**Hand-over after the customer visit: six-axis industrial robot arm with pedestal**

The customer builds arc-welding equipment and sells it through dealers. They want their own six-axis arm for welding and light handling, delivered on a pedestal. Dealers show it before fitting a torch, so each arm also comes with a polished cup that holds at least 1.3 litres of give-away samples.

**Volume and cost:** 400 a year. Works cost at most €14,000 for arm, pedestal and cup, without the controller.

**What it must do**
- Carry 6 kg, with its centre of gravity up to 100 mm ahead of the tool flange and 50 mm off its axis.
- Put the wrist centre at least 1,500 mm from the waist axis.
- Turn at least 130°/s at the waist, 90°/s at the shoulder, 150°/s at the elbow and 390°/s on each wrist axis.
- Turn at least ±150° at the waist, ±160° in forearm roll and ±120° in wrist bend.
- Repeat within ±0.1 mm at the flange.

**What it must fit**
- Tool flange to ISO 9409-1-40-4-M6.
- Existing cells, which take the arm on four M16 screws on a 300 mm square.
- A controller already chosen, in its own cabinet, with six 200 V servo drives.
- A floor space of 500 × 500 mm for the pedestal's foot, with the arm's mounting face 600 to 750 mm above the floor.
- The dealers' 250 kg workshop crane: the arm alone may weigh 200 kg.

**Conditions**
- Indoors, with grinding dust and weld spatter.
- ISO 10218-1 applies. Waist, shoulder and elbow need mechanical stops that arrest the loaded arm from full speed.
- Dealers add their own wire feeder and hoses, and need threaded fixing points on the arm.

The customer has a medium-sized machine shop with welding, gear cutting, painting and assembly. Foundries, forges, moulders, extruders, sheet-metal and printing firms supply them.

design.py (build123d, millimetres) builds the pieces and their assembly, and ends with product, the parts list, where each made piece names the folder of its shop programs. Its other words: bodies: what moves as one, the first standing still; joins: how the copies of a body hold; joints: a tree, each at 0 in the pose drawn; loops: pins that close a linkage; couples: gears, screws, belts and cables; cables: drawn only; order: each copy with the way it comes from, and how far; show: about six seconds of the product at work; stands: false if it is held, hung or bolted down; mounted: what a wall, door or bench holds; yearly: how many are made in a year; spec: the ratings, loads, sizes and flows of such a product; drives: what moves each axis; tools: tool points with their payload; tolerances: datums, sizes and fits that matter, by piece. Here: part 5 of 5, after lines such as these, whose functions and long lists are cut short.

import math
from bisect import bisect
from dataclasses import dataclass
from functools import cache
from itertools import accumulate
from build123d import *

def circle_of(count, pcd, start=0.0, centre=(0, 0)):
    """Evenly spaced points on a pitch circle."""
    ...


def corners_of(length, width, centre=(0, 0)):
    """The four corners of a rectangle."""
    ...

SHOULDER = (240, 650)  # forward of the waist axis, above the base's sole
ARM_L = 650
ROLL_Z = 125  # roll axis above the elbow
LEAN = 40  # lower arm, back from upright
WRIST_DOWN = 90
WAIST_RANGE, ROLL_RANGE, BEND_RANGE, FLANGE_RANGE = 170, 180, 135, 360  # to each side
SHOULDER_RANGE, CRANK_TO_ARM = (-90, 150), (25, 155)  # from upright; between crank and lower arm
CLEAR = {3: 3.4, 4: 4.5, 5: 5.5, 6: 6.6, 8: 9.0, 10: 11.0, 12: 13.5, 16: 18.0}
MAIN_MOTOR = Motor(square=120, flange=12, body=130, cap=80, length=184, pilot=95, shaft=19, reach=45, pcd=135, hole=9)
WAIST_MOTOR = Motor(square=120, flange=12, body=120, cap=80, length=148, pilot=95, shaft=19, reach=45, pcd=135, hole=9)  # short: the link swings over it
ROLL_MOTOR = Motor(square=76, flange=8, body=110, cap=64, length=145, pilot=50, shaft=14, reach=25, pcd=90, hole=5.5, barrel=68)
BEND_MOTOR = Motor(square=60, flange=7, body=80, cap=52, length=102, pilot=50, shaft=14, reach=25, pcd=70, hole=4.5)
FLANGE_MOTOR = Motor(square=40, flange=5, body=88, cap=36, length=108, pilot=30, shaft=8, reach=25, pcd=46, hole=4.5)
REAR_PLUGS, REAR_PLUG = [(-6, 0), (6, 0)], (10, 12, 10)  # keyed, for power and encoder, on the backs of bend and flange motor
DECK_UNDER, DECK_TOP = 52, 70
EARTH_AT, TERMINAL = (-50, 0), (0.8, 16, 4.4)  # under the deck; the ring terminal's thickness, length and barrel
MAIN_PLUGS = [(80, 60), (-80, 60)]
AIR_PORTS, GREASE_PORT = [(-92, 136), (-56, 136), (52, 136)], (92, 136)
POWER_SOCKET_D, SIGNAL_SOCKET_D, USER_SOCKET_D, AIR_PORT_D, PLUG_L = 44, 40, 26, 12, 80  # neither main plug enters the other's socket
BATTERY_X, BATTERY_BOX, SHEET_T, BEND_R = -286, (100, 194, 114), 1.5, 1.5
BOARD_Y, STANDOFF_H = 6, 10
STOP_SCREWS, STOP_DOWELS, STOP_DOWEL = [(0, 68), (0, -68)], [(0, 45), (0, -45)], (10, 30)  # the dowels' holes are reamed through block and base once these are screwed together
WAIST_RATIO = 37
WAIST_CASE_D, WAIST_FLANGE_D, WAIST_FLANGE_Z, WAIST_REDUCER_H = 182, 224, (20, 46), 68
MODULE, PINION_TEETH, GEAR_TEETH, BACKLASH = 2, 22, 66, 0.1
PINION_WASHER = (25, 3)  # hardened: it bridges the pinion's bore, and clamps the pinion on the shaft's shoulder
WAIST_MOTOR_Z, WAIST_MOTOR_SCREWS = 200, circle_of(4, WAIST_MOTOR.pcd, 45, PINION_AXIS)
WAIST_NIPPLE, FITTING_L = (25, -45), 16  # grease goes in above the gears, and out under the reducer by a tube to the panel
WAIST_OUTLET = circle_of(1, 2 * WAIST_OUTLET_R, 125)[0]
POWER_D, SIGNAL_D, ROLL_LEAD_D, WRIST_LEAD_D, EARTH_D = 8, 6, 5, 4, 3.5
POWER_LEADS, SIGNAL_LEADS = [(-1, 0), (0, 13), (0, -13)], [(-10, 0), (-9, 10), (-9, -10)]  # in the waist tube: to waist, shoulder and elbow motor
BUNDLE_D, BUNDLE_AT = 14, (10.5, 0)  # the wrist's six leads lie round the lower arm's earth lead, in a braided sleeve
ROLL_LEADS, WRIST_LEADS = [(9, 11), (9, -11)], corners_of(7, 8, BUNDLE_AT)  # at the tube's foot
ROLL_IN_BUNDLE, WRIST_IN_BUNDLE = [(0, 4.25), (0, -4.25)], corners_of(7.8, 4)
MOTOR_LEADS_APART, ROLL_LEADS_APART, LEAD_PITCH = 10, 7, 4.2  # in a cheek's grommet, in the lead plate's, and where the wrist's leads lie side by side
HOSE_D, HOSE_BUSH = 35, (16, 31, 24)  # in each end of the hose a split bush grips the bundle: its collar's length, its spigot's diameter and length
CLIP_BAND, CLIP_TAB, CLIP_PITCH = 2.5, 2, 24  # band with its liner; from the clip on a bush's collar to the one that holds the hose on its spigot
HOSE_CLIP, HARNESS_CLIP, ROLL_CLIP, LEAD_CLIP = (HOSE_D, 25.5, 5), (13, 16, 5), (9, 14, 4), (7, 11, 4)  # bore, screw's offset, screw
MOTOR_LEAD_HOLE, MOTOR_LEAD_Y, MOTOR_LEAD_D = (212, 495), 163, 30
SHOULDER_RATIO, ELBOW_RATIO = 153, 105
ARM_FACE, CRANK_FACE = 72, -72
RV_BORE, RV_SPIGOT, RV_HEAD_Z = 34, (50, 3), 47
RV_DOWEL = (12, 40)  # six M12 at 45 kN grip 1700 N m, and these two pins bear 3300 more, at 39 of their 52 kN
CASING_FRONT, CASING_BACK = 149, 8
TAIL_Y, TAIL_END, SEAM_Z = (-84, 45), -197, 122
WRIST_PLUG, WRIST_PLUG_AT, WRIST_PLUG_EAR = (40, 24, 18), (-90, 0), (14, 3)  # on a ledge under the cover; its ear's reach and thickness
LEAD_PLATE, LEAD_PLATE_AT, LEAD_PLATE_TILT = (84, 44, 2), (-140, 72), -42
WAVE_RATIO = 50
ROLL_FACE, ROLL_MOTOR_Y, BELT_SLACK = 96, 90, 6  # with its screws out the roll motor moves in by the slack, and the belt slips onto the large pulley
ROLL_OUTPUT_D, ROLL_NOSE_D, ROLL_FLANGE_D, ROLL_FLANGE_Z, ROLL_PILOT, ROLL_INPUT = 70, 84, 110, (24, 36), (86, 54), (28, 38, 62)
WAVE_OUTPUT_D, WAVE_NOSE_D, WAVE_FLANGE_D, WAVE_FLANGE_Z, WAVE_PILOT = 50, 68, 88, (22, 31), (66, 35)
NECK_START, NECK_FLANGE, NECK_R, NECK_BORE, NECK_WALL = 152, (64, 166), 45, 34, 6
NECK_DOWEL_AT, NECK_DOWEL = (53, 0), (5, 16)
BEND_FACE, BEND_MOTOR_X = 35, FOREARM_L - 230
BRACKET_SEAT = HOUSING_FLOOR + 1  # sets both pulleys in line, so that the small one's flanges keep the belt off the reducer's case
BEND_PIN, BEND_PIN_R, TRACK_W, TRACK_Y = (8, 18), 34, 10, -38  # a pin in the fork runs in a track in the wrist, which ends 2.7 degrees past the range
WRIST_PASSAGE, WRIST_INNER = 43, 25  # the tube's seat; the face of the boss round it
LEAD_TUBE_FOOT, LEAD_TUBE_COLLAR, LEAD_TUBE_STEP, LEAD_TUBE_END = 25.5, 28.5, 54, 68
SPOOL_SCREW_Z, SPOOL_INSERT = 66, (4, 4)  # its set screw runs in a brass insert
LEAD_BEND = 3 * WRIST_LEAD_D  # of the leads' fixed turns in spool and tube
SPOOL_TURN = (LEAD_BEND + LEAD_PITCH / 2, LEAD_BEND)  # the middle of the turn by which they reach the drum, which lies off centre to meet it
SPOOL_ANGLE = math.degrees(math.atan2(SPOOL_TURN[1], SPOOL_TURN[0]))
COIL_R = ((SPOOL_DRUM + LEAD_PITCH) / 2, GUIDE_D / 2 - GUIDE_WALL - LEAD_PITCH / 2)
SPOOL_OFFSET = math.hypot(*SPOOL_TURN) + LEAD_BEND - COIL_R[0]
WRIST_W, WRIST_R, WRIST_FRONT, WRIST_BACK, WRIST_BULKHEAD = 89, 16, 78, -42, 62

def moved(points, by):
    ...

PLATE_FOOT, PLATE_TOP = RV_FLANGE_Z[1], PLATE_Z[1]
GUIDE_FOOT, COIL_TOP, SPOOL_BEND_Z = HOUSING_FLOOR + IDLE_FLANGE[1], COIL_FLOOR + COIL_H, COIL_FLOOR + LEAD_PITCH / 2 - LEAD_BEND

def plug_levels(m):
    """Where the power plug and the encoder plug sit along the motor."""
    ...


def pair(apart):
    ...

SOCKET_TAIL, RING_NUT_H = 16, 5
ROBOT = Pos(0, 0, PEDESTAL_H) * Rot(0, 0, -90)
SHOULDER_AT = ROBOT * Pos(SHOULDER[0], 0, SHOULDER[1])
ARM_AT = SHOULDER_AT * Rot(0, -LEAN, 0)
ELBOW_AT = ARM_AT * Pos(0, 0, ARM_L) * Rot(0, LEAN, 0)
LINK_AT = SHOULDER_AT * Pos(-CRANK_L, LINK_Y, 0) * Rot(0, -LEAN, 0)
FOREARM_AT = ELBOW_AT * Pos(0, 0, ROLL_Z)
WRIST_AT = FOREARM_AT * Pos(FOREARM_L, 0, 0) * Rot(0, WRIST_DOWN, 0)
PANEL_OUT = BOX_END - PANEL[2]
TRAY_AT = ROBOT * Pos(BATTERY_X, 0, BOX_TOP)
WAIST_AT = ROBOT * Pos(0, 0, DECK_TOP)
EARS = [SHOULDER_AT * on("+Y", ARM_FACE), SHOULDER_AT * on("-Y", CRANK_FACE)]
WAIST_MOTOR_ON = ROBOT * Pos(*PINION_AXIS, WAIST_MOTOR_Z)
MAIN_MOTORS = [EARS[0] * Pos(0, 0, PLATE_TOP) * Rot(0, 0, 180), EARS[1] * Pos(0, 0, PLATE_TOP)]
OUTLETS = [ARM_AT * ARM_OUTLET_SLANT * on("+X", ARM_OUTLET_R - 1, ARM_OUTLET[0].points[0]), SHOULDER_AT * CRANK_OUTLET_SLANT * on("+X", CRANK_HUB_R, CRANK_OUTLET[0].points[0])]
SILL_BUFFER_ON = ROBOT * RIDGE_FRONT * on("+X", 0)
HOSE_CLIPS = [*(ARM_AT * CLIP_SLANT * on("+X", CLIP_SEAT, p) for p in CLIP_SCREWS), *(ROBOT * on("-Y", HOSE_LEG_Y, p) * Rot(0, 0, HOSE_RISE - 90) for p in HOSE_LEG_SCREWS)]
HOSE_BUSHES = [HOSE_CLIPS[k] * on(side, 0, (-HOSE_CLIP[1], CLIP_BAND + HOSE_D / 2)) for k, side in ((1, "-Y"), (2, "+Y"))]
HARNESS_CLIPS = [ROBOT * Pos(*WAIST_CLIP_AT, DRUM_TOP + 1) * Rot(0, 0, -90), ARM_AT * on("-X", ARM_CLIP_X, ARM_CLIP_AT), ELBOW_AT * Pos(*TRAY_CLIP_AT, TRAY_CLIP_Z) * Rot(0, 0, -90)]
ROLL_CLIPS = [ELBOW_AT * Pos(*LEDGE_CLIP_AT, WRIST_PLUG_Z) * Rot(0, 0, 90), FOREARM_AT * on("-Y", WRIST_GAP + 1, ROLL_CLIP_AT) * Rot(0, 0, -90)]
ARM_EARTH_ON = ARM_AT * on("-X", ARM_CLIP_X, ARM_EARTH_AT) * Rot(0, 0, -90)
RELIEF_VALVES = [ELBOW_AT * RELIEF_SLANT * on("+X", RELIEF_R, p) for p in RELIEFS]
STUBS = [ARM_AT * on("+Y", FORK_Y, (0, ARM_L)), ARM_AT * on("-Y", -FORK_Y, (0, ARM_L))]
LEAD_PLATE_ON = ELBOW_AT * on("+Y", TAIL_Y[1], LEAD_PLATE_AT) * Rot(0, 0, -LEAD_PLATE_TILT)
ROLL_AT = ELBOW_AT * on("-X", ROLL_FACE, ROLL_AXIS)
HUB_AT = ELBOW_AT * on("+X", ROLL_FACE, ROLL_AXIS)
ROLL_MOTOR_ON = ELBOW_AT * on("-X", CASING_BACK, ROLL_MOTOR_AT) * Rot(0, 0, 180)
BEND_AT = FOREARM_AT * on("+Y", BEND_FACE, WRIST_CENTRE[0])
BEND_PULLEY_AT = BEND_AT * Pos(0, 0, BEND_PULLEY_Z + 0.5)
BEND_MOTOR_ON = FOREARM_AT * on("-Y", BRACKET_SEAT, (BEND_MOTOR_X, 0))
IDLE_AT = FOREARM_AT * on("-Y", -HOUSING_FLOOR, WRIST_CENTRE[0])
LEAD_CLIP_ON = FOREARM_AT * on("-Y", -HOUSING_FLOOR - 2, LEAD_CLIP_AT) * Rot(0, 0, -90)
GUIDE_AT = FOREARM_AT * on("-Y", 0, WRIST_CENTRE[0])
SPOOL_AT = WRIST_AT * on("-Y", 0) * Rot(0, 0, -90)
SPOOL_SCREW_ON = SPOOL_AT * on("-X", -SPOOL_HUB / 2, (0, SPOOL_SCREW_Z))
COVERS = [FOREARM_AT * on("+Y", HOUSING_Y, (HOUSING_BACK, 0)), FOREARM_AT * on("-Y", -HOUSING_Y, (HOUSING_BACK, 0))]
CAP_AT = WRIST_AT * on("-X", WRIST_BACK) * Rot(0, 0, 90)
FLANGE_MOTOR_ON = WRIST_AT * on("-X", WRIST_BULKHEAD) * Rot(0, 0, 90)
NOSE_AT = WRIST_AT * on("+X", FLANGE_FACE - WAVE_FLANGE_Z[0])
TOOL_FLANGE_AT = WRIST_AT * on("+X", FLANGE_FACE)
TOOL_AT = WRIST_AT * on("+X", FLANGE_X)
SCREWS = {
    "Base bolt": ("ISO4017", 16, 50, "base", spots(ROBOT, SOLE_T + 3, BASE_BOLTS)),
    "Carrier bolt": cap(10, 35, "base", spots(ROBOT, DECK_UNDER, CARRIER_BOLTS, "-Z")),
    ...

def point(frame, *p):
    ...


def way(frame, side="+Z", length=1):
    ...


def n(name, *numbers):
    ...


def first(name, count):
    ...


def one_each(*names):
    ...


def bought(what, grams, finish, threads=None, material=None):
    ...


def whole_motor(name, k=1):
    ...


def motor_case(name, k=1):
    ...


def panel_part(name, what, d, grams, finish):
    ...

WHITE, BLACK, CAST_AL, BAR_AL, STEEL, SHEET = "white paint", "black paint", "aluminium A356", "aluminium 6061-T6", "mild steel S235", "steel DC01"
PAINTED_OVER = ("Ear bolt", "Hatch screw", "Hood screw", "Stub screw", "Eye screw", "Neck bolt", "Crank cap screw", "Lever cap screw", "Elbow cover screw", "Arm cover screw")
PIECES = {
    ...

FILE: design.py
    **panel_part("Signal connector", "keyed circular socket with sleeves and locked cable plug, 37 poles 5 A, shielded, crimp contacts", SIGNAL_SOCKET_D, 270, "nickel"),
    **panel_part("Grease outlet", "bulkhead union M12 for 6 mm grease tube, with cap", AIR_PORT_D, 15, "nickel"),
    **panel_part("User socket", "keyed circular socket with cap, 10 poles", USER_SOCKET_D, 45, "nickel"),
    **panel_part("Blanking plug", "blanking plug M12 for an air line's bulkhead", AIR_PORT_D, 15, "nickel"),
    "Base dowel": {"bought": "ISO2338 12x30"}, "Tool dowel": {"bought": "ISO2338 6x12"}, "Base washer": {"bought": "ISO7089 M16"}, "Roll motor washer": {"bought": "ISO7089 M4"},
    **{name: {"bought": f"ISO2338 {d}x{length}"}
       for name, (d, length) in (("Stop dowel", STOP_DOWEL), ("Neck dowel", NECK_DOWEL), ("Bend stop pin", BEND_PIN))},
    "Output dowel": bought("slotted spring pin ISO 8752, heavy duty, {} x {}".format(*RV_DOWEL), 23, "blackened steel", material="spring steel"),
    "Pinion washer": bought("hardened shaft-end washer for M6, {} x {} x {}, 40 HRC".format(CLEAR[6], *PINION_WASHER), 11, "blackened steel"),
    "Standoff": {"bought": f"STANDOFF M3x{STANDOFF_H}"}, "Clinch nut": {"bought": "CLINCH M4"}, "Spool insert": {"bought": f"INSERT M3x{SPOOL_INSERT[1]}"},
    **{name: {"bought": f"{standard} M{m}x{length}", "finish": WHITE if name in PAINTED_OVER else "zinc steel"} for name, (standard, m, length, _, _) in SCREWS.items()},
}

BODIES = {
    "base": one_each("Base"),
    "turret": [*one_each("Turret", "Waist reducer case", "Waist O-ring", "Tube seal", "Stop bar", "Hose bracket", "Buffer", "Sill buffer", "Shoulder reducer case", "Elbow reducer case"),
               *n("Hose clip", 3, 4), "Hose bush-2", "Harness clip-1",
               *first("Turret hatch", 2), *first("Hatch plug", 2), *first("Cheek grommet", 2), *first("Eyebolt", 4), *first("Motor plate", 2), *first("Case O-ring", 2),
               *first("Motor O-ring", 3), *n("Grease nipple", 1, 2, 5), *motor_case("Waist"), *motor_case("Main", 1), *motor_case("Main", 2)],
    "waist gear": one_each("Waist reducer input", "Centre gear"),
    "waist rotor": one_each("Waist motor rotor", "Waist pinion", "Pinion washer"),
    "shoulder rotor": ["Main motor rotor-1", "Shoulder reducer input-1"],
    "elbow rotor": ["Main motor rotor-2", "Elbow reducer input-1"],
    "lower arm": [*one_each("Lower arm", "Shoulder reducer output", "Face O-ring", "Fold buffer", "Grease plug"), "Buffer-2", *first("Elbow stub", 2), *first("Stub shim", 2),
                  *first("Elbow bearing cone", 2), *n("Grease nipple", 3, 4), *first("Output dowel", 2), *first("Hose clip", 2),
                  "Hose bush-1", "Harness clip-2", "Earth terminal-2", "Earth washer-2", "Arm cover-1"],
    "crank": [*one_each("Crank", "Elbow reducer output", "Pin cap"), "Pin seal-1", "Face O-ring-2", "Grease plug-2", *n("Pin bearing cup", 1, 2), *n("Output dowel", 3, 4)],
    "link": ["Link-1", *first("Link pin", 2), *first("Pin bearing cone", 4), *first("Pin spacer", 2), *first("Pin washer", 4)],
    "elbow": [*one_each("Elbow casing", "Elbow cover", "Lead plate", "Lead grommet", "Roll reducer case", "Roll bearing outer", "Roll belt", "Wrist plug"), "Pin cap-2", "Pin seal-2",
              *n("Pin bearing cup", 3, 4), *first("Elbow bearing cup", 2), *first("Elbow seal", 2), *first("End cap", 2), *motor_case("Roll"), *first("Roll motor washer", 4),
              *first("Relief valve", 2), "Harness clip-3", "Roll clip-1"],
    "roll rotor": one_each("Roll motor rotor", "Motor pulley"),
    "roll input": one_each("Roll reducer generator", "Roll pulley"),
    "forearm": [*one_each("Forearm", "Roll reducer flexspline", "Roll hub", "Roll sleeve", "Roll grommet", "Motor bracket", "Bend belt", "Bend reducer case", "Idle sleeve", "Coil guide", "Idle bearing inner"),
                *one_each("Roll bearing inner", "Neck dowel", "Bend stop pin", "Lead clip"), "Roll clip-2", *first("Forearm cover", 2), *motor_case("Bend")],
    "bend rotor": ["Bend motor rotor-1", "Motor pulley-2"],
    "bend input": one_each("Bend reducer generator", "Bend pulley"),
    "wrist": [*one_each("Wrist body", "Wrist cap", "Bend reducer flexspline", "Idle bearing outer", "Flange reducer case", "Nose ring", "Nose seal"), *motor_case("Flange"),
              *one_each("Lead tube", "Sleeve grommet", "Coil spool", "Spool insert")],
    "flange rotor": one_each("Flange motor rotor", "Flange reducer generator"),
    "flange": one_each("Tool flange", "Flange reducer flexspline", "Tool dowel", "Tool stem", "Tool ring", "Tool bottom"),
}
for screw_name, (*_, screw_body, screw_places) in SCREWS.items():
    BODIES[screw_body] += first(screw_name, len(screw_places))


def joined(how, pieces, others):
    """Pairs pieces with others, or all with the one other."""
    return [[a, b, how] for a, b in zip(pieces, others if isinstance(others, list) else [others] * len(pieces))]


JOINS = [
    *joined("weld", one_each("Pedestal foot", "Pedestal top"), "Pedestal column-1"),
    *joined("weld", one_each("Tool stem", "Tool bottom"), "Tool ring-1"),
    *joined("press", first("Base dowel", 2), "Pedestal top-1"),
    *joined("press", first("Standoff", 4) + first("Clinch nut", 4), "Battery tray-1"),
    *joined("press", ["Spool insert-1"], "Coil spool-1"),
    *joined("press", first("Link pin", 2), "Link-1"),
    *joined("press", first("Stop dowel", 2), "Base-1"),
    *joined("glue", first("Stop pad", 2), "Stop block-1"),
    *joined("press", first("Output dowel", 4), one_each("Lower arm", "Lower arm", "Crank", "Crank")),
    *joined("press", n("Pin bearing cup", 1, 2) + ["Pin seal-1"], "Crank-1"),
    *joined("press", n("Pin bearing cup", 3, 4) + first("Elbow bearing cup", 2) + first("End cap", 2) + first("Elbow seal", 2) + ["Pin seal-2"], "Elbow casing-1"),
    *joined("press", one_each("Roll bearing inner", "Roll bearing outer", "Neck dowel", "Bend stop pin", "Tube bush"),
            one_each("Roll hub", "Elbow casing", "Roll hub", "Forearm", "Waist tube")),
    *joined("press", one_each("Tube seal", "Roll sleeve", "Idle bearing outer", "Nose seal", "Tool dowel", "Lead tube"),
            one_each("Turret", "Roll hub", "Wrist body", "Nose ring", "Tool flange", "Wrist body")),
    *joined("clamp", first("Hose bush", 2), n("Hose clip", 2, 3)),
    # Grommets are pushed in by hand and hold by their rubber's squeeze
    *joined("press", first("Cheek grommet", 2), "Turret-1"),
    *joined("press", first("Hatch plug", 2), first("Turret hatch", 2)),
    *joined("press", one_each("Battery grommet", "Cable insert", "Lead grommet", "Roll grommet", "Sleeve grommet"),
            one_each("Battery tray", "Waist tube", "Lead plate", "Roll sleeve", "Lead tube")),
]


def hinge(name, carrier, moves, frame, side="+Z", limits=None):
    return {"name": name, "type": "hinge", "on": carrier, "moves": moves, "at": point(frame), "axis": way(frame, side), **({"range": limits} if limits else {})}


# Each range is that of the axis alone; the controller keeps the tool off the pedestal, which the shoulder's last 20 degrees can reach.
JOINTS = [
    hinge("waist", "base", "turret", WAIST_AT, "+Z", [-WAIST_RANGE, WAIST_RANGE]),
    hinge("shoulder", "turret", "lower arm", EARS[0], "+Z", [angle + LEAN for angle in SHOULDER_RANGE]),
    hinge("elbow", "lower arm", "elbow", ELBOW_AT, "+Y", [90 - LEAN - angle for angle in CRANK_TO_ARM[::-1]]),
    hinge("roll", "elbow", "forearm", HUB_AT, "+Z", [-ROLL_RANGE, ROLL_RANGE]),
    hinge("bend", "forearm", "wrist", WRIST_AT, "+Y", [-BEND_RANGE - WRIST_DOWN, BEND_RANGE - WRIST_DOWN]),
    hinge("flange", "wrist", "flange", TOOL_FLANGE_AT, "+Z", [-FLANGE_RANGE, FLANGE_RANGE]),
    hinge("crank", "turret", "crank", EARS[1], "-Z"),
    hinge("link", "crank", "link", LINK_AT, "+Y"),
    hinge("waist gear", "turret", "waist gear", WAIST_AT * Pos(0, 0, WAIST_REDUCER_H)),
    hinge("waist rotor", "turret", "waist rotor", WAIST_MOTOR_ON),
    hinge("shoulder rotor", "turret", "shoulder rotor", MAIN_MOTORS[0]),
    hinge("elbow rotor", "turret", "elbow rotor", MAIN_MOTORS[1], "-Z"),
    hinge("roll input", "elbow", "roll input", ROLL_AT * Pos(0, 0, ROLL_PILOT[1]), "-Z"),
    hinge("roll rotor", "elbow", "roll rotor", ROLL_MOTOR_ON, "-Z"),
    hinge("bend input", "forearm", "bend input", BEND_AT * Pos(0, 0, WAVE_PILOT[1])),
    hinge("bend rotor", "forearm", "bend rotor", BEND_MOTOR_ON, "-Z"),
    hinge("flange rotor", "wrist", "flange rotor", FLANGE_MOTOR_ON, "-Z"),
]


def geared(follower, driver, ratio, *between):
    return {"follows": follower, "drive": driver, "ratio": ratio, "between": one_each(*between), "unit": True}


COUPLES = [
    geared("waist gear", "waist", WAIST_RATIO, "Waist reducer input", "Waist reducer carrier"),
    {"follows": "waist rotor", "drive": "waist gear", "ratio": -GEAR_TEETH / PINION_TEETH, "between": one_each("Waist pinion", "Centre gear")},
    geared("shoulder rotor", "shoulder", SHOULDER_RATIO, "Shoulder reducer input", "Shoulder reducer output"),
    geared("elbow rotor", "crank", ELBOW_RATIO, "Elbow reducer input", "Elbow reducer output"),
    geared("roll input", "roll", -WAVE_RATIO, "Roll reducer generator", "Roll reducer flexspline"),
    {"follows": "roll rotor", "drive": "roll input", "between": ["Motor pulley-1", "Roll pulley-1"], "belt": "Roll belt-1"},
    geared("bend input", "bend", -WAVE_RATIO, "Bend reducer generator", "Bend reducer flexspline"),
    {"follows": "bend rotor", "drive": "bend input", "between": ["Motor pulley-2", "Bend pulley-1"], "belt": "Bend belt-1"},
    geared("flange rotor", "flange", -WAVE_RATIO, "Flange reducer generator", "Flange reducer flexspline"),
]


def drive(joint, name, k, rated, peak, speed):
    return {"joint": joint, "by": [f"{name} motor stator-{k}", f"{name} motor rotor-{k}"], "rated": rated, "peak": peak, "speed": speed, "brake": True}


# Torques are the lesser of what the reducer allows and what the motor gives through it; they and the speeds are estimates
DRIVES = [
    drive("waist", "Waist", 1, 400, 1000, 145),
    drive("shoulder", "Main", 1, 412, 1000, 105),
    {**drive("elbow", "Main", 2, 400, 1000, 170), "with": "shoulder"},
    drive("roll", "Roll", 1, 39, 98, 441),
    drive("bend", "Bend", 1, 25, 56, 435),
    drive("flange", "Flange", 1, 10, 30, 522),
]


# ---------------------------------------------------------------- harness
EARTH_FINISH = "#9acd32 plastic"


def stops_of(legs):
    """Each point of legs (body, frame, points) with its body, and with the line of its neighbours."""
    stops = [(carrier, Vector(point(frame, *p))) for carrier, frame, points in legs for p in points]
    chords = [b[1] - a[1] for a, b in zip(stops, stops[1:])]
    ways = [(a / a.dot(a) + b / b.dot(b)).normalized() for a, b in zip(chords[:1] + chords, chords + chords[-1:])]
    return [(*stop, w) for stop, w in zip(stops, ways)]


def cable(d, *legs, finish="black rubber"):
    return {"d": d, "finish": finish, "through": [[carrier, list(p), [round(v, 4) for v in w]] for carrier, p, w in stops_of(legs)]}


def in_clip(clip, alongs, by=(0, 0)):
    """Points along a clip's bore, moved across it."""
    return [(by[0] - clip[1], along, by[1] + CLIP_BAND + clip[0] / 2) for along in alongs]


def up_the_waist(socket, x, y, last=125):
    """From the power socket (0) or the signal socket (1) under the deck, and up the waist tube at x, y."""
    side, z = MAIN_PLUGS[socket]
    start = PANEL_OUT + SOCKET_TAIL
    return "base", ROBOT, [(start, side + y, z + x), (start + 30, side + y, z + x), (-235, side / 2 + y, 40 + x / 2), (-160, side / 8 + y, 24 + x / 4),
                           (x - 70, y, 13), (x - 30, y, 12), (x - 15, y, 16), (x - 4, y, 27), (x, y, 42), (x, y, 52), (x, y, 64), (x, y, last)]


def waist_lead(d, socket, x, y):
    """Lies in a free loop round the front of the drum, which gives it length to twist, and is clipped ahead of its plug."""
    level, side, lift = WAIST_MOTOR_Z + plug_levels(WAIST_MOTOR)[socket], -68 + 20 * socket, 10 * socket
    loop = [(x, y, 205), (x + 4, y, 245 + lift), (40, 14, 272 + lift), (92, 20, 280 + lift), (128, -16, 284 + lift), (108, -62, 288 + lift), (56, -73, 310 + lift)]
    clip = in_clip(HARNESS_CLIP, (7, -7), (0, 7 * socket - 3))
    return cable(d, up_the_waist(socket, x, y), ("turret", ROBOT, loop), ("turret", HARNESS_CLIPS[0], clip), ("turret", ROBOT, [(-64, side, level), (-68, side, level)]))


def ear_lead(d, socket, x, y):
    side, (hole_x, hole_z) = math.copysign(1, y), moved(pair(MOTOR_LEADS_APART), MOTOR_LEAD_HOLE)[socket]
    plug_y, plug_z = ARM_FACE + PLATE_TOP + plug_levels(MAIN_MOTOR)[socket], SHOULDER[1] - 76 + 20 * socket
    cheek = [(x + 8, 30, 248), (x + 45, 90, 272), (x + 92, 128, 325), (hole_x - 45, 120, 410), (hole_x - 10, 116, 466), (hole_x, MOTOR_LEAD_Y - 9, hole_z), (hole_x, MOTOR_LEAD_Y + 3, hole_z),
             (hole_x + 6, 202, hole_z + 22), (hole_x + 16, 240, hole_z + 44), (SHOULDER[0] - 2, plug_y - 10, plug_z - 22), (SHOULDER[0], plug_y, plug_z)]
    return cable(d, up_the_waist(socket, x, y), ("turret", ROBOT, [(x, y, 205), *((a, side * b, c) for a, b, c in cheek)]))


# The hose is a soft sleeve of silicone-coated aramid cloth, clipped on a bush at each end. Its free 750 rises from the drum and lies as a loop under the hub, which rolls back as the arm reaches down, and is still slack when the arm lies back.
HOSE_END, HOSE_HELD = HOSE_BUSH[0] / 2, CLIP_PITCH + 8
HOSE = [("turret", HOSE_BUSHES[1], [(0, 0, HOSE_END), (0, 0, HOSE_HELD)]), ("turret", ROBOT, [(21, 55, 364), (31, 54, 418), (66, 52, 462)]),
        ("lower arm", ARM_AT, [(-85, 37, -167), (12, 30, -168), (63, 26, -142), (94, 21, -98), (104, 17, -43)]), ("lower arm", HOSE_BUSHES[0], [(0, 0, HOSE_HELD), (0, 0, HOSE_END)])]
# The bundle loops round the drum, where it twists, and goes through the hose, up the lower arm and over the elbow's axis. It is clamped on both sides of each joint.
BUNDLE_TO_ARM = [("base", ROBOT, [(*BUNDLE_AT, 130), (*BUNDLE_AT, 170)]),
                 ("turret", ROBOT, [(*BUNDLE_AT, 208), (15, -7, 230), (35, -36, 254), (74, -65, 257), (115, -58, 256), (141, -22, 255), (139, 18, 251), (114, 46, 243), (82, 55, 245)]),
                 ("turret", HOSE_BUSHES[1], [(0, 0, 0)]), *HOSE, ("lower arm", HOSE_BUSHES[0], [(0, 0, -HOSE_END)]), ("lower arm", ARM_AT, [(34, 12, 110), (50, 6, 190)])]
BUNDLE = [*BUNDLE_TO_ARM, ("lower arm", ARM_AT, [(70, 0, 275)]), ("lower arm", HARNESS_CLIPS[1], in_clip(HARNESS_CLIP, (7, -7))),
          ("lower arm", ARM_AT, [(74, -10, 420), (64, -26, 500), (34, -14, 572)]), ("elbow", ELBOW_AT, [(-6, 0, 4), (-42, -9, 44)]),
          ("elbow", HARNESS_CLIPS[2], in_clip(HARNESS_CLIP, (7, -7)))]


def in_bundle(legs, across):
    """The legs of one lead, which keeps its place across the bundle."""
    side, out = Vector(way(ROBOT, "+Y")), []
    for carrier, p, heading in stops_of(legs):
        side = (side - heading * side.dot(heading)).normalized()
        out.append((carrier, Pos(), [tuple(p + side.cross(heading) * across[0] + side * across[1])]))
    return out


def roll_lead(socket):
    (x, z), plug = moved(pair(ROLL_LEADS_APART), LEAD_PLATE_AT)[socket], CASING_BACK - plug_levels(ROLL_MOTOR)[socket]
    loop = [(x + 14, -8, z - 10), (x, 24, z), (x, TAIL_Y[1] - 3, z), (x, TAIL_Y[1] + 5, z), (x - 9, 72, z - 9), (x - 11, 85, z - 35),
            ((x + plug) / 2 - 1, 93, z - 48), (plug + 6, 95, z - 28), (plug, ROLL_MOTOR_Y, 82)]
    return cable(ROLL_LEAD_D, up_the_waist(socket, *ROLL_LEADS[socket], 76), *in_bundle(BUNDLE, ROLL_IN_BUNDLE[socket]), ("elbow", ELBOW_AT, loop))


FOUR_ABREAST = corners_of(LEAD_PITCH, LEAD_PITCH)


def wrist_feed(k):
    """A lead of the bend motor (0, 1) or the flange motor (2, 3), as far as the plug in the elbow; the even ones carry power."""
    end, (y, z) = WRIST_PLUG_AT[0] - WRIST_PLUG[0] / 2, FOUR_ABREAST[k]
    tray = [(-130 + z / 2, y - 20, 62 + z), (-154 + z, y - 16, 86), (-146 + z, y - 6, 114 - z / 2), (end - 6, y, ROLL_Z - z), (end, y, ROLL_Z - z)]
    return cable(WRIST_LEAD_D, up_the_waist(k % 2, *WRIST_LEADS[k], 76), *in_bundle(BUNDLE, WRIST_IN_BUNDLE[k]), ("elbow", ELBOW_AT, tray))


def arm_earth_lead():
    end = [(-TERMINAL[1] - reach, 0, TERMINAL[2] / 2 + 0.1) for reach in (8, 0)]
    return cable(EARTH_D, up_the_waist(0, *BUNDLE_AT, 76), *BUNDLE_TO_ARM, ("lower arm", ARM_EARTH_ON, end), finish=EARTH_FINISH)


def into_the_forearm(k):
    """The four leads twist along the roll axis, between two clips 530 apart."""
    start, (y, z) = WRIST_PLUG_AT[0] + WRIST_PLUG[0] / 2, FOUR_ABREAST[k]
    return [("elbow", ELBOW_AT, [(start, y, ROLL_Z + z)]), ("elbow", ROLL_CLIPS[0], in_clip(ROLL_CLIP, (7, -7), (y, z))), ("elbow", ELBOW_AT, [(20, y, ROLL_Z + z)]),
            ("forearm", FOREARM_AT, [(NECK_START, y, z), (300, y, z), (440, 23 + y, z)]), ("forearm", ROLL_CLIPS[1], in_clip(ROLL_CLIP, (-7, 7), (-z, -y)))]


def bend_lead(socket):
    (y, z), x, face = FOUR_ABREAST[socket], BEND_MOTOR_X + REAR_PLUGS[socket][0], BRACKET_SEAT - BEND_MOTOR.length - REAR_PLUG[2]
    z -= 14 + 5 * socket
    turn = [(*p, share * z) for p, share in zip(on_arc(16, (x - 16, face - 4), 180, 225, 270, 315, 0), (1, 0.85, 0.55, 0.2, 0))]
    loop = [(516 + y, 22, z / 3), (x - 40, -20, z), *turn, (x, face, 0)]
    return cable(WRIST_LEAD_D, *into_the_forearm(socket), ("forearm", FOREARM_AT, loop))


def on_arc(radius, centre, *angles):
    return [circle_of(1, 2 * radius, angle, centre)[0] for angle in angles]


def coil(level):
    """From the guide's gap in to the spool's drum."""
    (inner, outer), turns, steps = COIL_R, 2 + (270 - SPOOL_ANGLE) / 360, 24
    points = []
    for share in (k / steps for k in range(steps, 0, -1)):
        tight, loose = inner + (LEAD_PITCH + 0.4) * turns * share, share ** 8 * (9 - 8 * share)
        centre = circle_of(1, 2 * SPOOL_OFFSET * (1 - loose), SPOOL_ANGLE)[0]
        points += on_arc(tight + (outer - tight) * loose, centre, SPOOL_ANGLE + 360 * turns * share)
    return [(*p, level) for p in points]


def flange_lead(socket):
    """Its coil, 455 long, winds from 2 to 2 3/4 turns as the wrist bends; drum and guide would let it go from 1.9 to 3."""
    k, side = 2 + socket, pair(LEAD_PITCH)[socket][0]
    (y, z), bend = FOUR_ABREAST[k], SPOOL_TURN[0] - side
    tray = [(516 + y, 22, 4 + z), (514 + y, -20, 14 + z), (526, -56 + side, 22), (570, -68 + side, 28)]
    turn = [(*p, SPOOL_BEND_Z + bend) for p in on_arc(LEAD_BEND, SPOOL_TURN, SPOOL_ANGLE, 0, -30, -60, -90)]
    down = [(x, 0, level) for x, level in on_arc(bend, (SPOOL_TURN[0], SPOOL_BEND_Z), 120, 150, 180)]
    beside = -(WRIST_INNER + FLANGE_MOTOR.square / 2) / 2
    out = [(x, y, -side) for x, y in on_arc(LEAD_BEND, (-LEAD_BEND, beside - LEAD_BEND), 0, 30, 60, 90)]
    end, plug = WRIST_BULKHEAD - FLANGE_MOTOR.length - REAR_PLUG[2], REAR_PLUGS[socket][0]
    back = [(x, y, plug) for x, y in on_arc(LEAD_BEND + 1, (end - 4, -LEAD_BEND - 1), 270, 225, 180, 135, 90)]
    return cable(WRIST_LEAD_D, *into_the_forearm(k), ("forearm", FOREARM_AT, tray), ("forearm", LEAD_CLIP_ON, in_clip(LEAD_CLIP, (-7, 7), (0, -side))),
                 ("forearm", GUIDE_AT, [(-24, COIL_R[1], SPOOL_BEND_Z + bend)]), ("forearm", SPOOL_AT, coil(SPOOL_BEND_Z + bend)),
                 ("wrist", SPOOL_AT, [*turn, *down, (side, 0, LEAD_TUBE_STEP - 5)]), ("wrist", WRIST_AT, [*out, (-30, beside, -side), *back, (end, 0, plug)]))


FLOOR_LOOPS = [[(-550, 88, 0), (-598, 88, -160), (-608, 45, -380), (-635, -30, -535), (-670, -170, -640), (-690, -300, -657)],
               [(-555, -52, 0), (-615, -12, -160), (-625, -50, -380), (-625, -125, -535), (-630, -250, -640), (-635, -380, -657)]]


def floor_cable(socket):
    (y, z), x = MAIN_PLUGS[socket], PANEL_OUT - PLUG_L
    return cable(25, ("base", ROBOT, [(x, y, z), (x - 20, y, z - 2), *FLOOR_LOOPS[socket]]))


def earth_lead():
    (y, z), start = MAIN_PLUGS[0], PANEL_OUT + SOCKET_TAIL
    end, level = EARTH_AT[0] - TERMINAL[1], DECK_UNDER - TERMINAL[2] / 2 - 0.1
    run = [(start, y, z - 12), (start + 30, y, z - 12), (-235, 60, 48), (-170, 28, 42), (-115, 3, 46), (end - 18, 0, level), (end, 0, level)]
    return cable(EARTH_D, ("base", ROBOT, run), finish=EARTH_FINISH)


def grease_tube():
    (x, y), (side, z), start, level = WAIST_OUTLET, GREASE_PORT, PANEL_OUT + SOCKET_TAIL, DECK_UNDER - FITTING_L
    run = [(start, side, z), (start + 25, side, z), (-270, side, 100), (-215, 80, 40), (-150, 55, 20), (x - 50, y, 12), (x - 20, y, 12), (x - 5, y, 18), (x, y, level - 5), (x, y, level)]
    return cable(6, ("base", ROBOT, run), finish="white plastic")


# Supply, from the controller's own cabinet (three-phase 200 V, 3 kVA), by the power cable and the signal cable on the base:
#   motor rails   three-phase 200 V from one drive each: waist, shoulder, elbow 9 A (27 A peak) on 1.5 mm2; roll 2.8 A on 0.35 mm2;
#                 bend 1.6 A and flange 0.9 A on 0.25 mm2; all cores have thin ETFE insulation
#   brake rail    24 V 3 A, one relay output for each spring-applied brake, on a pair in that motor's power lead
#   encoder rail  5 V 1 A from the drives; each absolute encoder has its own shielded lead to its drive's serial input, and reports its motor's thermal protector
#   backup rail   4.5 V from the battery board, through the signal socket to all six encoders
#   earth         2.5 mm2 from the power socket to its own screw under the deck, and 2.5 mm2 through the hose to one in the lower arm;
#                 a core of each motor lead earths that motor's frame and the link that it is bolted to
# The cabinet holds the breaker and each drive's overload trip. Its two-channel stop button and the guard's gate open the contactors and drop the brake rail.
# The user sockets and the air ports are left capped, for a tool's own lines.
# The leads are torsion cable for 360 degrees a metre. They are clamped on both sides of every joint, so that no plug takes their weight or their twist:
#   waist      cable insert; then the cheeks' grommets, the clip on the drum's roof and the bush on the hose bracket
#   shoulder   the two bushes of the hose
#   elbow      the clip in the lower arm; the clip in the casing's tray
#   roll       the clip ahead of the wrist plug; the clip in the forearm
#   bend       the clip under the right cover; the grommet in the wrist's lead tube
# Each ends in crimp contacts, which pass every grommet and then click into their socket's insert, so that one lead can be changed alone.
# Where motor leads lie in the open, each wears a thin sleeve of silicone-coated glass fibre, which stops at clips and grommets.
CABLES = [
    floor_cable(0), floor_cable(1),
    waist_lead(POWER_D, 0, *POWER_LEADS[0]), waist_lead(SIGNAL_D, 1, *SIGNAL_LEADS[0]),
    *(lead for k in (1, 2) for lead in (ear_lead(POWER_D, 0, *POWER_LEADS[k]), ear_lead(SIGNAL_D, 1, *SIGNAL_LEADS[k]))),
    roll_lead(0), roll_lead(1), *(wrist_feed(k) for k in range(4)), bend_lead(0), bend_lead(1), flange_lead(0), flange_lead(1),
    earth_lead(), arm_earth_lead(), grease_tube(),
    cable(HOSE_D, *HOSE), cable(BUNDLE_D, *BUNDLE),
    cable(4, ("base", TRAY_AT, [(0, -34, STANDOFF_H + 8), (0, -48, STANDOFF_H + 8), (0, -66, 4), (0, -66, -20), (-10, -76, -80), (-36, -80, -100), (PANEL_OUT + SOCKET_TAIL - BATTERY_X, -80, -100)])),
]


# ---------------------------------------------------------------- order of assembly
def put(pieces, frame=None, side="+Z", travel=0):
    return {"put": pieces if isinstance(pieces, list) else [pieces], **({"from": way(frame, side), "travel": travel} if frame else {})}


def led(pieces, frame, *moves):
    """Put in by several straight moves, given from its place outward."""
    return {"put": pieces if isinstance(pieces, list) else [pieces], "path": [way(frame, side, length) for side, length in moves]}


def group(name, *steps):
    return {"group": name, "steps": list(steps)}


def screwed(name, *numbers):
    """Drives the screws of one name, or those numbered, along their axis."""
    _, _, length, _, places = SCREWS[name]
    numbers = numbers or range(1, len(places) + 1)
    return put(n(name, *numbers), places[numbers[0] - 1], "+Z", length + 2)


def half(name, k):
    count = len(SCREWS[name][4]) // 2
    return screwed(name, *range(k * count + 1, (k + 1) * count + 1))


def ring(piece):
    """An O-ring is stretched over its pilot; "opened" stands for that"""
    return {"put": [piece], "in_place": "opened"}


def belt(piece):
    """An endless belt is laid over its motor's pulley, and then slipped onto the large one, which has no flange, while the motor is loose; "threaded" stands for that"""
    return {"put": [piece], "in_place": "threaded"}


def bearing(name, k):
    return [f"{name} bearing {part}-{k}" for part in (("inner", "outer") if name in ("Idle", "Roll") else ("cone", "cup"))]


def ear_drive(name, k, lever, bolt):
    """Reducer, motor plate and motor of one ear, all from outside."""
    ear, plate = EARS[k], f"Motor plate-{k + 1}"
    return [
        group(f"{name} reducer", put(one_each(f"{name} reducer case", f"{name} reducer output")), put(f"Face O-ring-{k + 1}", ear, "-Z", 10), ring(f"Case O-ring-{k + 1}")),
        put(f"@{name} reducer", ear, "+Z", 110),
        led(lever, ear, ("-Z", RV_SPIGOT[1] + 0.5), ("-Y" if k == 0 else "+Y", 400)),
        screwed(bolt),
        put(n("Output dowel", 2 * k + 1, 2 * k + 2), ear, "+Z", 90),
        group(f"{name} plate", put(plate), put(f"Grease nipple-{k + 1}", ear, "+Z", 10)),
        put(f"@{name} plate", ear, "+Z", 50),
        half("Ear bolt", k),
        group(f"{name} motor", put(whole_motor("Main", k + 1)), ring(f"Motor O-ring-{k + 1}"), put(f"{name} reducer input-1", ear, "-Z", 40), screwed(f"{name} gear screw")),
        put(f"@{name} motor", ear, "+Z", 100),
        half("Ear motor screw", k),
    ]


def pivot(k):
    """The cups, the inner cone and the seal that keeps it, in the boss of crank (0) or casing (1)."""
    return [put(f"Pin bearing cup-{2 * k + 1}", ROBOT, "-Y", 20), put(bearing("Pin", 2 * k + 2), ROBOT, "+Y", 25), put(f"Pin seal-{k + 1}", ROBOT, "+Y", 10)]


def hose_end(k, collar, spigot, *moves):
    """A bush goes in with the clip on its collar, and the hose with its own clip is pushed onto the spigot."""
    clip = HOSE_CLIPS[collar - 1]
    return [group(f"hose end {k}", put(f"Hose clip-{collar}"), put(f"Hose bush-{k}", HOSE_BUSHES[k - 1], "-Z", 40)), led(f"@hose end {k}", clip, *moves),
            {"put": [f"Hose clip-{spigot}"], "path": [way(HOSE_BUSHES[k - 1], "+Z", 16), *(way(clip, *move) for move in moves)]}]


PANEL_PARTS = [("Power connector", 1), ("Signal connector", 1), ("User socket", 2), ("Blanking plug", 3), ("Grease outlet", 1)]
# The robot is built on a stand that leaves its base open from below.
ROBOT_ORDER = [
    group("waist reducer", put(one_each("Waist reducer case", "Waist reducer carrier", "Waist reducer input")), put("Centre gear-1", ROBOT, "+Z", 20), screwed("Gear screw"),
          ring("Waist O-ring-1"), put("Face O-ring-3", ROBOT, "-Z", 10)),
    group("turret", put("Turret-1"), put("@waist reducer", ROBOT, "-Z", 80), screwed("Waist case bolt"), screwed("Stop dog"), put("Tube seal-1", ROBOT, "+Z", 140),
          put("Grease nipple-5", ROBOT, "+Z", 10)),
    group("tube", put("Waist tube-1"), put("Tube O-ring-1", ROBOT, "+Z", 160)),
    group("waist stop", put("Stop block-1"), put("Stop pad-1", ROBOT, "+Y", 10), put("Stop pad-2", ROBOT, "-Y", 10)),
    put("Base-1"), put("@waist stop", ROBOT, "+Z", 30), screwed("Stop block screw"), put(first("Stop dowel", 2), ROBOT, "+Z", 35),
    put("@turret", ROBOT, "+Z", 140), screwed("Carrier bolt"), put("@tube", ROBOT, "-Z", 210), screwed("Tube screw"), put("Tube bush-1", ROBOT, "+Z", 120),
    put("Grease fitting-1", ROBOT, "-Z", 60), put("Earth terminal-1", ROBOT, "-Z", 60), put("Earth washer-1", ROBOT, "-Z", 60), screwed("Earth screw"),
    group("waist motor", put(whole_motor("Waist")), ring("Motor O-ring-3"), put("Waist pinion-1", ROBOT, "-Z", 40), put("Pinion washer-1", ROBOT, "-Z", 10), screwed("Pinion screw")),
    put("@waist motor", ROBOT, "+Z", 620), screwed("Waist motor screw"),
    put("Sill buffer-1", SILL_BUFFER_ON, "+Z", 20), screwed("Sill buffer screw"),

    group("crank", put("Crank-1"), *pivot(0), put("Grease plug-2", OUTLETS[1], "+Z", 10)),
    *ear_drive("Elbow", 1, "@crank", "Crank bolt"),
    group("arm", put("Lower arm-1"), put(["Buffer-2", "Fold buffer-1"], ARM_AT, "-X", 20), put("Grease plug-1", OUTLETS[0], "+Z", 15)),
    *ear_drive("Shoulder", 0, "@arm", "Arm bolt"),

    group("casing", put("Elbow casing-1"), *pivot(1),
          *(put(pieces, ELBOW_AT, side, 30) for k, side in ((1, "+Y"), (2, "-Y")) for pieces in (f"End cap-{k}", bearing("Elbow", k), f"Elbow seal-{k}")),
          put(first("Relief valve", 2), RELIEF_VALVES[0], "+Z", 10)),
    put("@casing", ELBOW_AT, "+Z", 150),

    *(step for k, stub in enumerate(STUBS) for step in (
        put(f"Stub shim-{k + 1}", stub, "+Z", 10), put(f"Elbow stub-{k + 1}", stub, "+Z", 55), half("Stub screw", k), put(f"Grease nipple-{k + 3}", stub, "+Z", 10))),
    group("link", put("Link-1"), put(first("Link pin", 2), LINK_AT, "-Y", 40), put(n("Pin washer", 3, 4), LINK_AT, "+Y", 10), screwed("Eye screw")),
    led("@link", SHOULDER_AT, ("+Y", 42), ("-X", 400)),
    put(first("Pin spacer", 2), LINK_AT, "-Y", 25), put(n("Pin bearing cone", 1, 3), LINK_AT, "-Y", 20),
    put(n("Pin washer", 1, 2), LINK_AT, "-Y", 10), screwed("Pin screw"), put(first("Pin cap", 2), LINK_AT, "-Y", 18), screwed("Crank cap screw"), screwed("Lever cap screw"),

    group("roll reducer", put(one_each("Roll reducer case", "Roll reducer flexspline", "Roll reducer generator")), put("Roll pulley-1", ROLL_AT, "+Z", 20), screwed("Roll pulley screw")),
    put("@roll reducer", HUB_AT, "+Z", 140), screwed("Roll case bolt"),
    group("roll motor", put(whole_motor("Roll")), put("Motor pulley-1", HUB_AT, "+Z", 25), screwed("Roll motor set screw")),
    put("@roll motor", ROLL_MOTOR_ON, "+Z", 40), belt("Roll belt-1"), put(first("Roll motor washer", 4), ROLL_MOTOR_ON, "+Z", 10), screwed("Roll motor screw"),
    group("hub", put("Roll hub-1"), put("Roll sleeve-1", HUB_AT, "-Z", 25), put(bearing("Roll", 1), HUB_AT, "-Z", 130), put("Neck dowel-1", HUB_AT, "+Z", 15)),
    put("@hub", HUB_AT, "+Z", 145), screwed("Hub bolt"), put("Roll grommet-1", HUB_AT, "-Z", 10),
    put("Forearm-1", HUB_AT, "+Z", 20), *(led(n("Neck bolt", *four), FOREARM_AT, ("+X", 28), (side, 80)) for four, side in (((1, 2, 5, 6), "+Z"), ((3, 4, 7, 8), "-Z"))),

    put("Wrist body-1", FOREARM_AT, "+X", 130),
    put(one_each("Bend reducer case", "Bend reducer flexspline", "Bend reducer generator"), BEND_AT, "+Z", 40), screwed("Bend case bolt"),
    screwed("Wrist bolt"), put("Lead tube-1", IDLE_AT, "+Z", 45), put(bearing("Idle", 1), IDLE_AT, "+Z", 40), put("Bend stop pin-1", IDLE_AT, "+Z", 30),
    put("Idle sleeve-1", IDLE_AT, "+Z", 40), screwed("Sleeve screw"), put("Coil guide-1", IDLE_AT, "+Z", 15), screwed("Guide screw"),
    put("Bend pulley-1", BEND_AT, "+Z", 20), put("Bend pulley set screw-1", BEND_PULLEY_AT, "+X", 20),
    group("bend motor", put(whole_motor("Bend")), put("Motor bracket-1", BEND_AT, "+Z", 30), screwed("Bend motor screw"), put("Motor pulley-2", BEND_AT, "+Z", 25), screwed("Bend motor set screw")),
    put("@bend motor", BEND_AT, "+Z", 120), belt("Bend belt-1"), screwed("Bracket screw"),
    put(whole_motor("Flange"), FLANGE_MOTOR_ON, "+Z", 140), screwed("Flange motor screw"),
    put(one_each("Flange reducer case", "Flange reducer flexspline", "Flange reducer generator"), NOSE_AT, "+Z", 30), screwed("Generator screw"),
    group("nose", put("Nose ring-1"), put("Nose seal-1", NOSE_AT, "+Z", 10)),
    group("tool flange", put("Tool flange-1"), put("Tool dowel-1", NOSE_AT, "+Z", 10)),
    put("@nose", NOSE_AT, "+Z", 30), screwed("Nose screw"), put("@tool flange", NOSE_AT, "+Z", 15), screwed("Flange bolt"),

    # The harness is drawn in from the motors down to the panel, and made fast, before any cover goes on.
    group("spool", put("Coil spool-1"), put("Spool insert-1", SPOOL_SCREW_ON, "+Z", 10)),
    put("Sleeve grommet-1", IDLE_AT, "+Z", 30), put("@spool", IDLE_AT, "+Z", 25), put("Spool set screw-1", SPOOL_SCREW_ON, "+Z", 40),
    put("Lead clip-1", LEAD_CLIP_ON, "+Z", 20), put("Roll clip-2", ROLL_CLIPS[1], "+Z", 120), screwed("Lead clip screw"),
    put("Harness clip-3", ELBOW_AT, "+Z", 80), screwed("Tray clip screw"),
    put("Wrist plug-1", ELBOW_AT, "+Z", 30), screwed("Wrist plug screw"), put("Roll clip-1", ELBOW_AT, "+Z", 20), screwed("Ledge clip screw"),
    group("lead plate", put("Lead plate-1"), put("Lead grommet-1", LEAD_PLATE_ON, "+Z", 10)),
    put("@lead plate", LEAD_PLATE_ON, "+Z", 10), screwed("Lead plate screw"),
    put("Harness clip-2", ARM_AT, "-X", 110), screwed("Arm clip screw"),
    led("Earth terminal-2", ARM_AT, ("-X", 40), ("+Z", 20), ("-X", 70)), put("Earth washer-2", ARM_AT, "-X", 110), screwed("Arm earth screw"),
    *hose_end(1, 2, 1, ("+Z", 90)), screwed("Hose clip screw"),
    group("hose bracket", put("Hose bracket-1"), *hose_end(2, 3, 4, ("+Z", 90)), screwed("Bracket clip screw")),
    led("@hose bracket", ROBOT, ("+Z", 140), ("+X", 400)), led(first("Sill screw", 2), ROBOT, ("+Z", 60), ("+X", 300)),
    put("Harness clip-1", ROBOT, "+Z", 30), screwed("Waist clip screw"),
    put("Cheek grommet-1", ROBOT, "+Y", 20), put("Cheek grommet-2", ROBOT, "-Y", 20), put("Cable insert-1", ROBOT, "-Z", 70),
    group("tray", put("Battery tray-1"), put(first("Standoff", 4), ROBOT, "-Z", 15), put(first("Clinch nut", 4), ROBOT, "-Z", 10)),
    put("@tray", ROBOT, "+Z", 30), screwed("Tray screw"), put("Battery grommet-1", ROBOT, "+Z", 10), put("Battery board-1", ROBOT, "+Z", 120), screwed("Board screw"),
    group("panel", put("Connector plate-1"), *(put([c for name, count in PANEL_PARTS for c in first(name + part, count)], ROBOT, side, 20) for part, side in (("", "-X"), (" nut", "+X")))),
    put("@panel", ROBOT, "-X", 30), screwed("Panel screw"),

    put("Wrist cap-1", CAP_AT, "+Z", 20), screwed("Wrist cap screw"),
    *(step for k, cover in enumerate(COVERS) for step in (put(f"Forearm cover-{k + 1}", cover, "+Z", 30), half("Forearm cover screw", k))),
    put("Elbow cover-1", ELBOW_AT, "+Z", 80), screwed("Elbow cover screw"), put("Arm cover-1", ARM_AT, "-X", 10), screwed("Arm cover screw"),
    group("stop bar", put("Stop bar-1"), put("Buffer-1", ROBOT, "+Z", 15)),
    put("@stop bar", ROBOT, "-X", 50), screwed("Stop bar screw"), screwed("Stop bar bolt"), put(first("Eyebolt", 4), ROBOT, "+Z", 25),
    *(step for k, side in enumerate(("+Y", "-Y")) for step in (put(f"Turret hatch-{k + 1}", ROBOT, side, 20), half("Hatch screw", k), put(f"Hatch plug-{k + 1}", ROBOT, side, 10))),
    put("Battery hood-1", ROBOT, "+Z", 120), screwed("Hood screw"),
]
ORDER = [
    put("Pedestal foot-1"), put("Pedestal column-1", ROBOT, "+Z", 50), put("Pedestal top-1", ROBOT, "+Z", 50), put(first("Base dowel", 2), ROBOT, "+Z", 30),
    group("robot", *ROBOT_ORDER), put("@robot", ROBOT, "+Z", 40),
    *(led(n(name, *pair), ROBOT, ("+Z", 55), (side, 260)) for name in ("Base washer", "Base bolt") for pair, side in (((1, 4), "+X"), ((2, 3), "-X"))),
    group("tool", put("Tool ring-1"), put("Tool bottom-1", WRIST_AT, "-Z", 10), put("Tool stem-1", WRIST_AT, "-X", 10)),
    put("@tool", TOOL_AT, "+Z", 15), screwed("Tool bolt"),
]

product = {
    "name": "Six-axis link-driven robot arm on a pedestal",
    "yearly": 400,
    "pieces": PIECES,
    "bodies": BODIES,
    "joins": JOINS,
    "joints": JOINTS,
    "loops": [{"between": ["link", "elbow"], "at": point(LINK_AT, 0, 0, ARM_L), "axis": way(LINK_AT, "+Y")}],
    "couples": COUPLES,
    "drives": DRIVES,
    "tools": [{"on": "Tool flange-1", "at": point(TOOL_AT), "payload_kg": 6}],
    "tolerances": {"together": [["Base", "Stop block"]]},
    "cables": CABLES,
    "order": ORDER,
    "show": [
        {"move": {"waist": 15, "shoulder": 55, "elbow": -67, "bend": -90}, "seconds": 1.4},
        {"move": {"waist": -35, "shoulder": 62, "elbow": -52, "roll": 50, "bend": -35, "flange": 190}, "seconds": 1.5},
        {"move": {"waist": 35, "shoulder": 45, "elbow": -32, "roll": -50, "bend": -55, "flange": -190}, "seconds": 1.7},
        {"move": {"waist": 0, "shoulder": 0, "elbow": 0, "roll": 0, "bend": 0, "flange": 0}, "seconds": 1.4},
    ],
    "stands": False,
    "mounted": ["Pedestal foot-1"],  # on four M16 anchors, which belong to the floor
    "spec": {"volts": 200, "mates": [["Tool flange-1", "PCD 40"]], "grams": 290000},  # an estimate: 180 kg for an arm of this reach, and some 110 kg of pedestal and tool
}
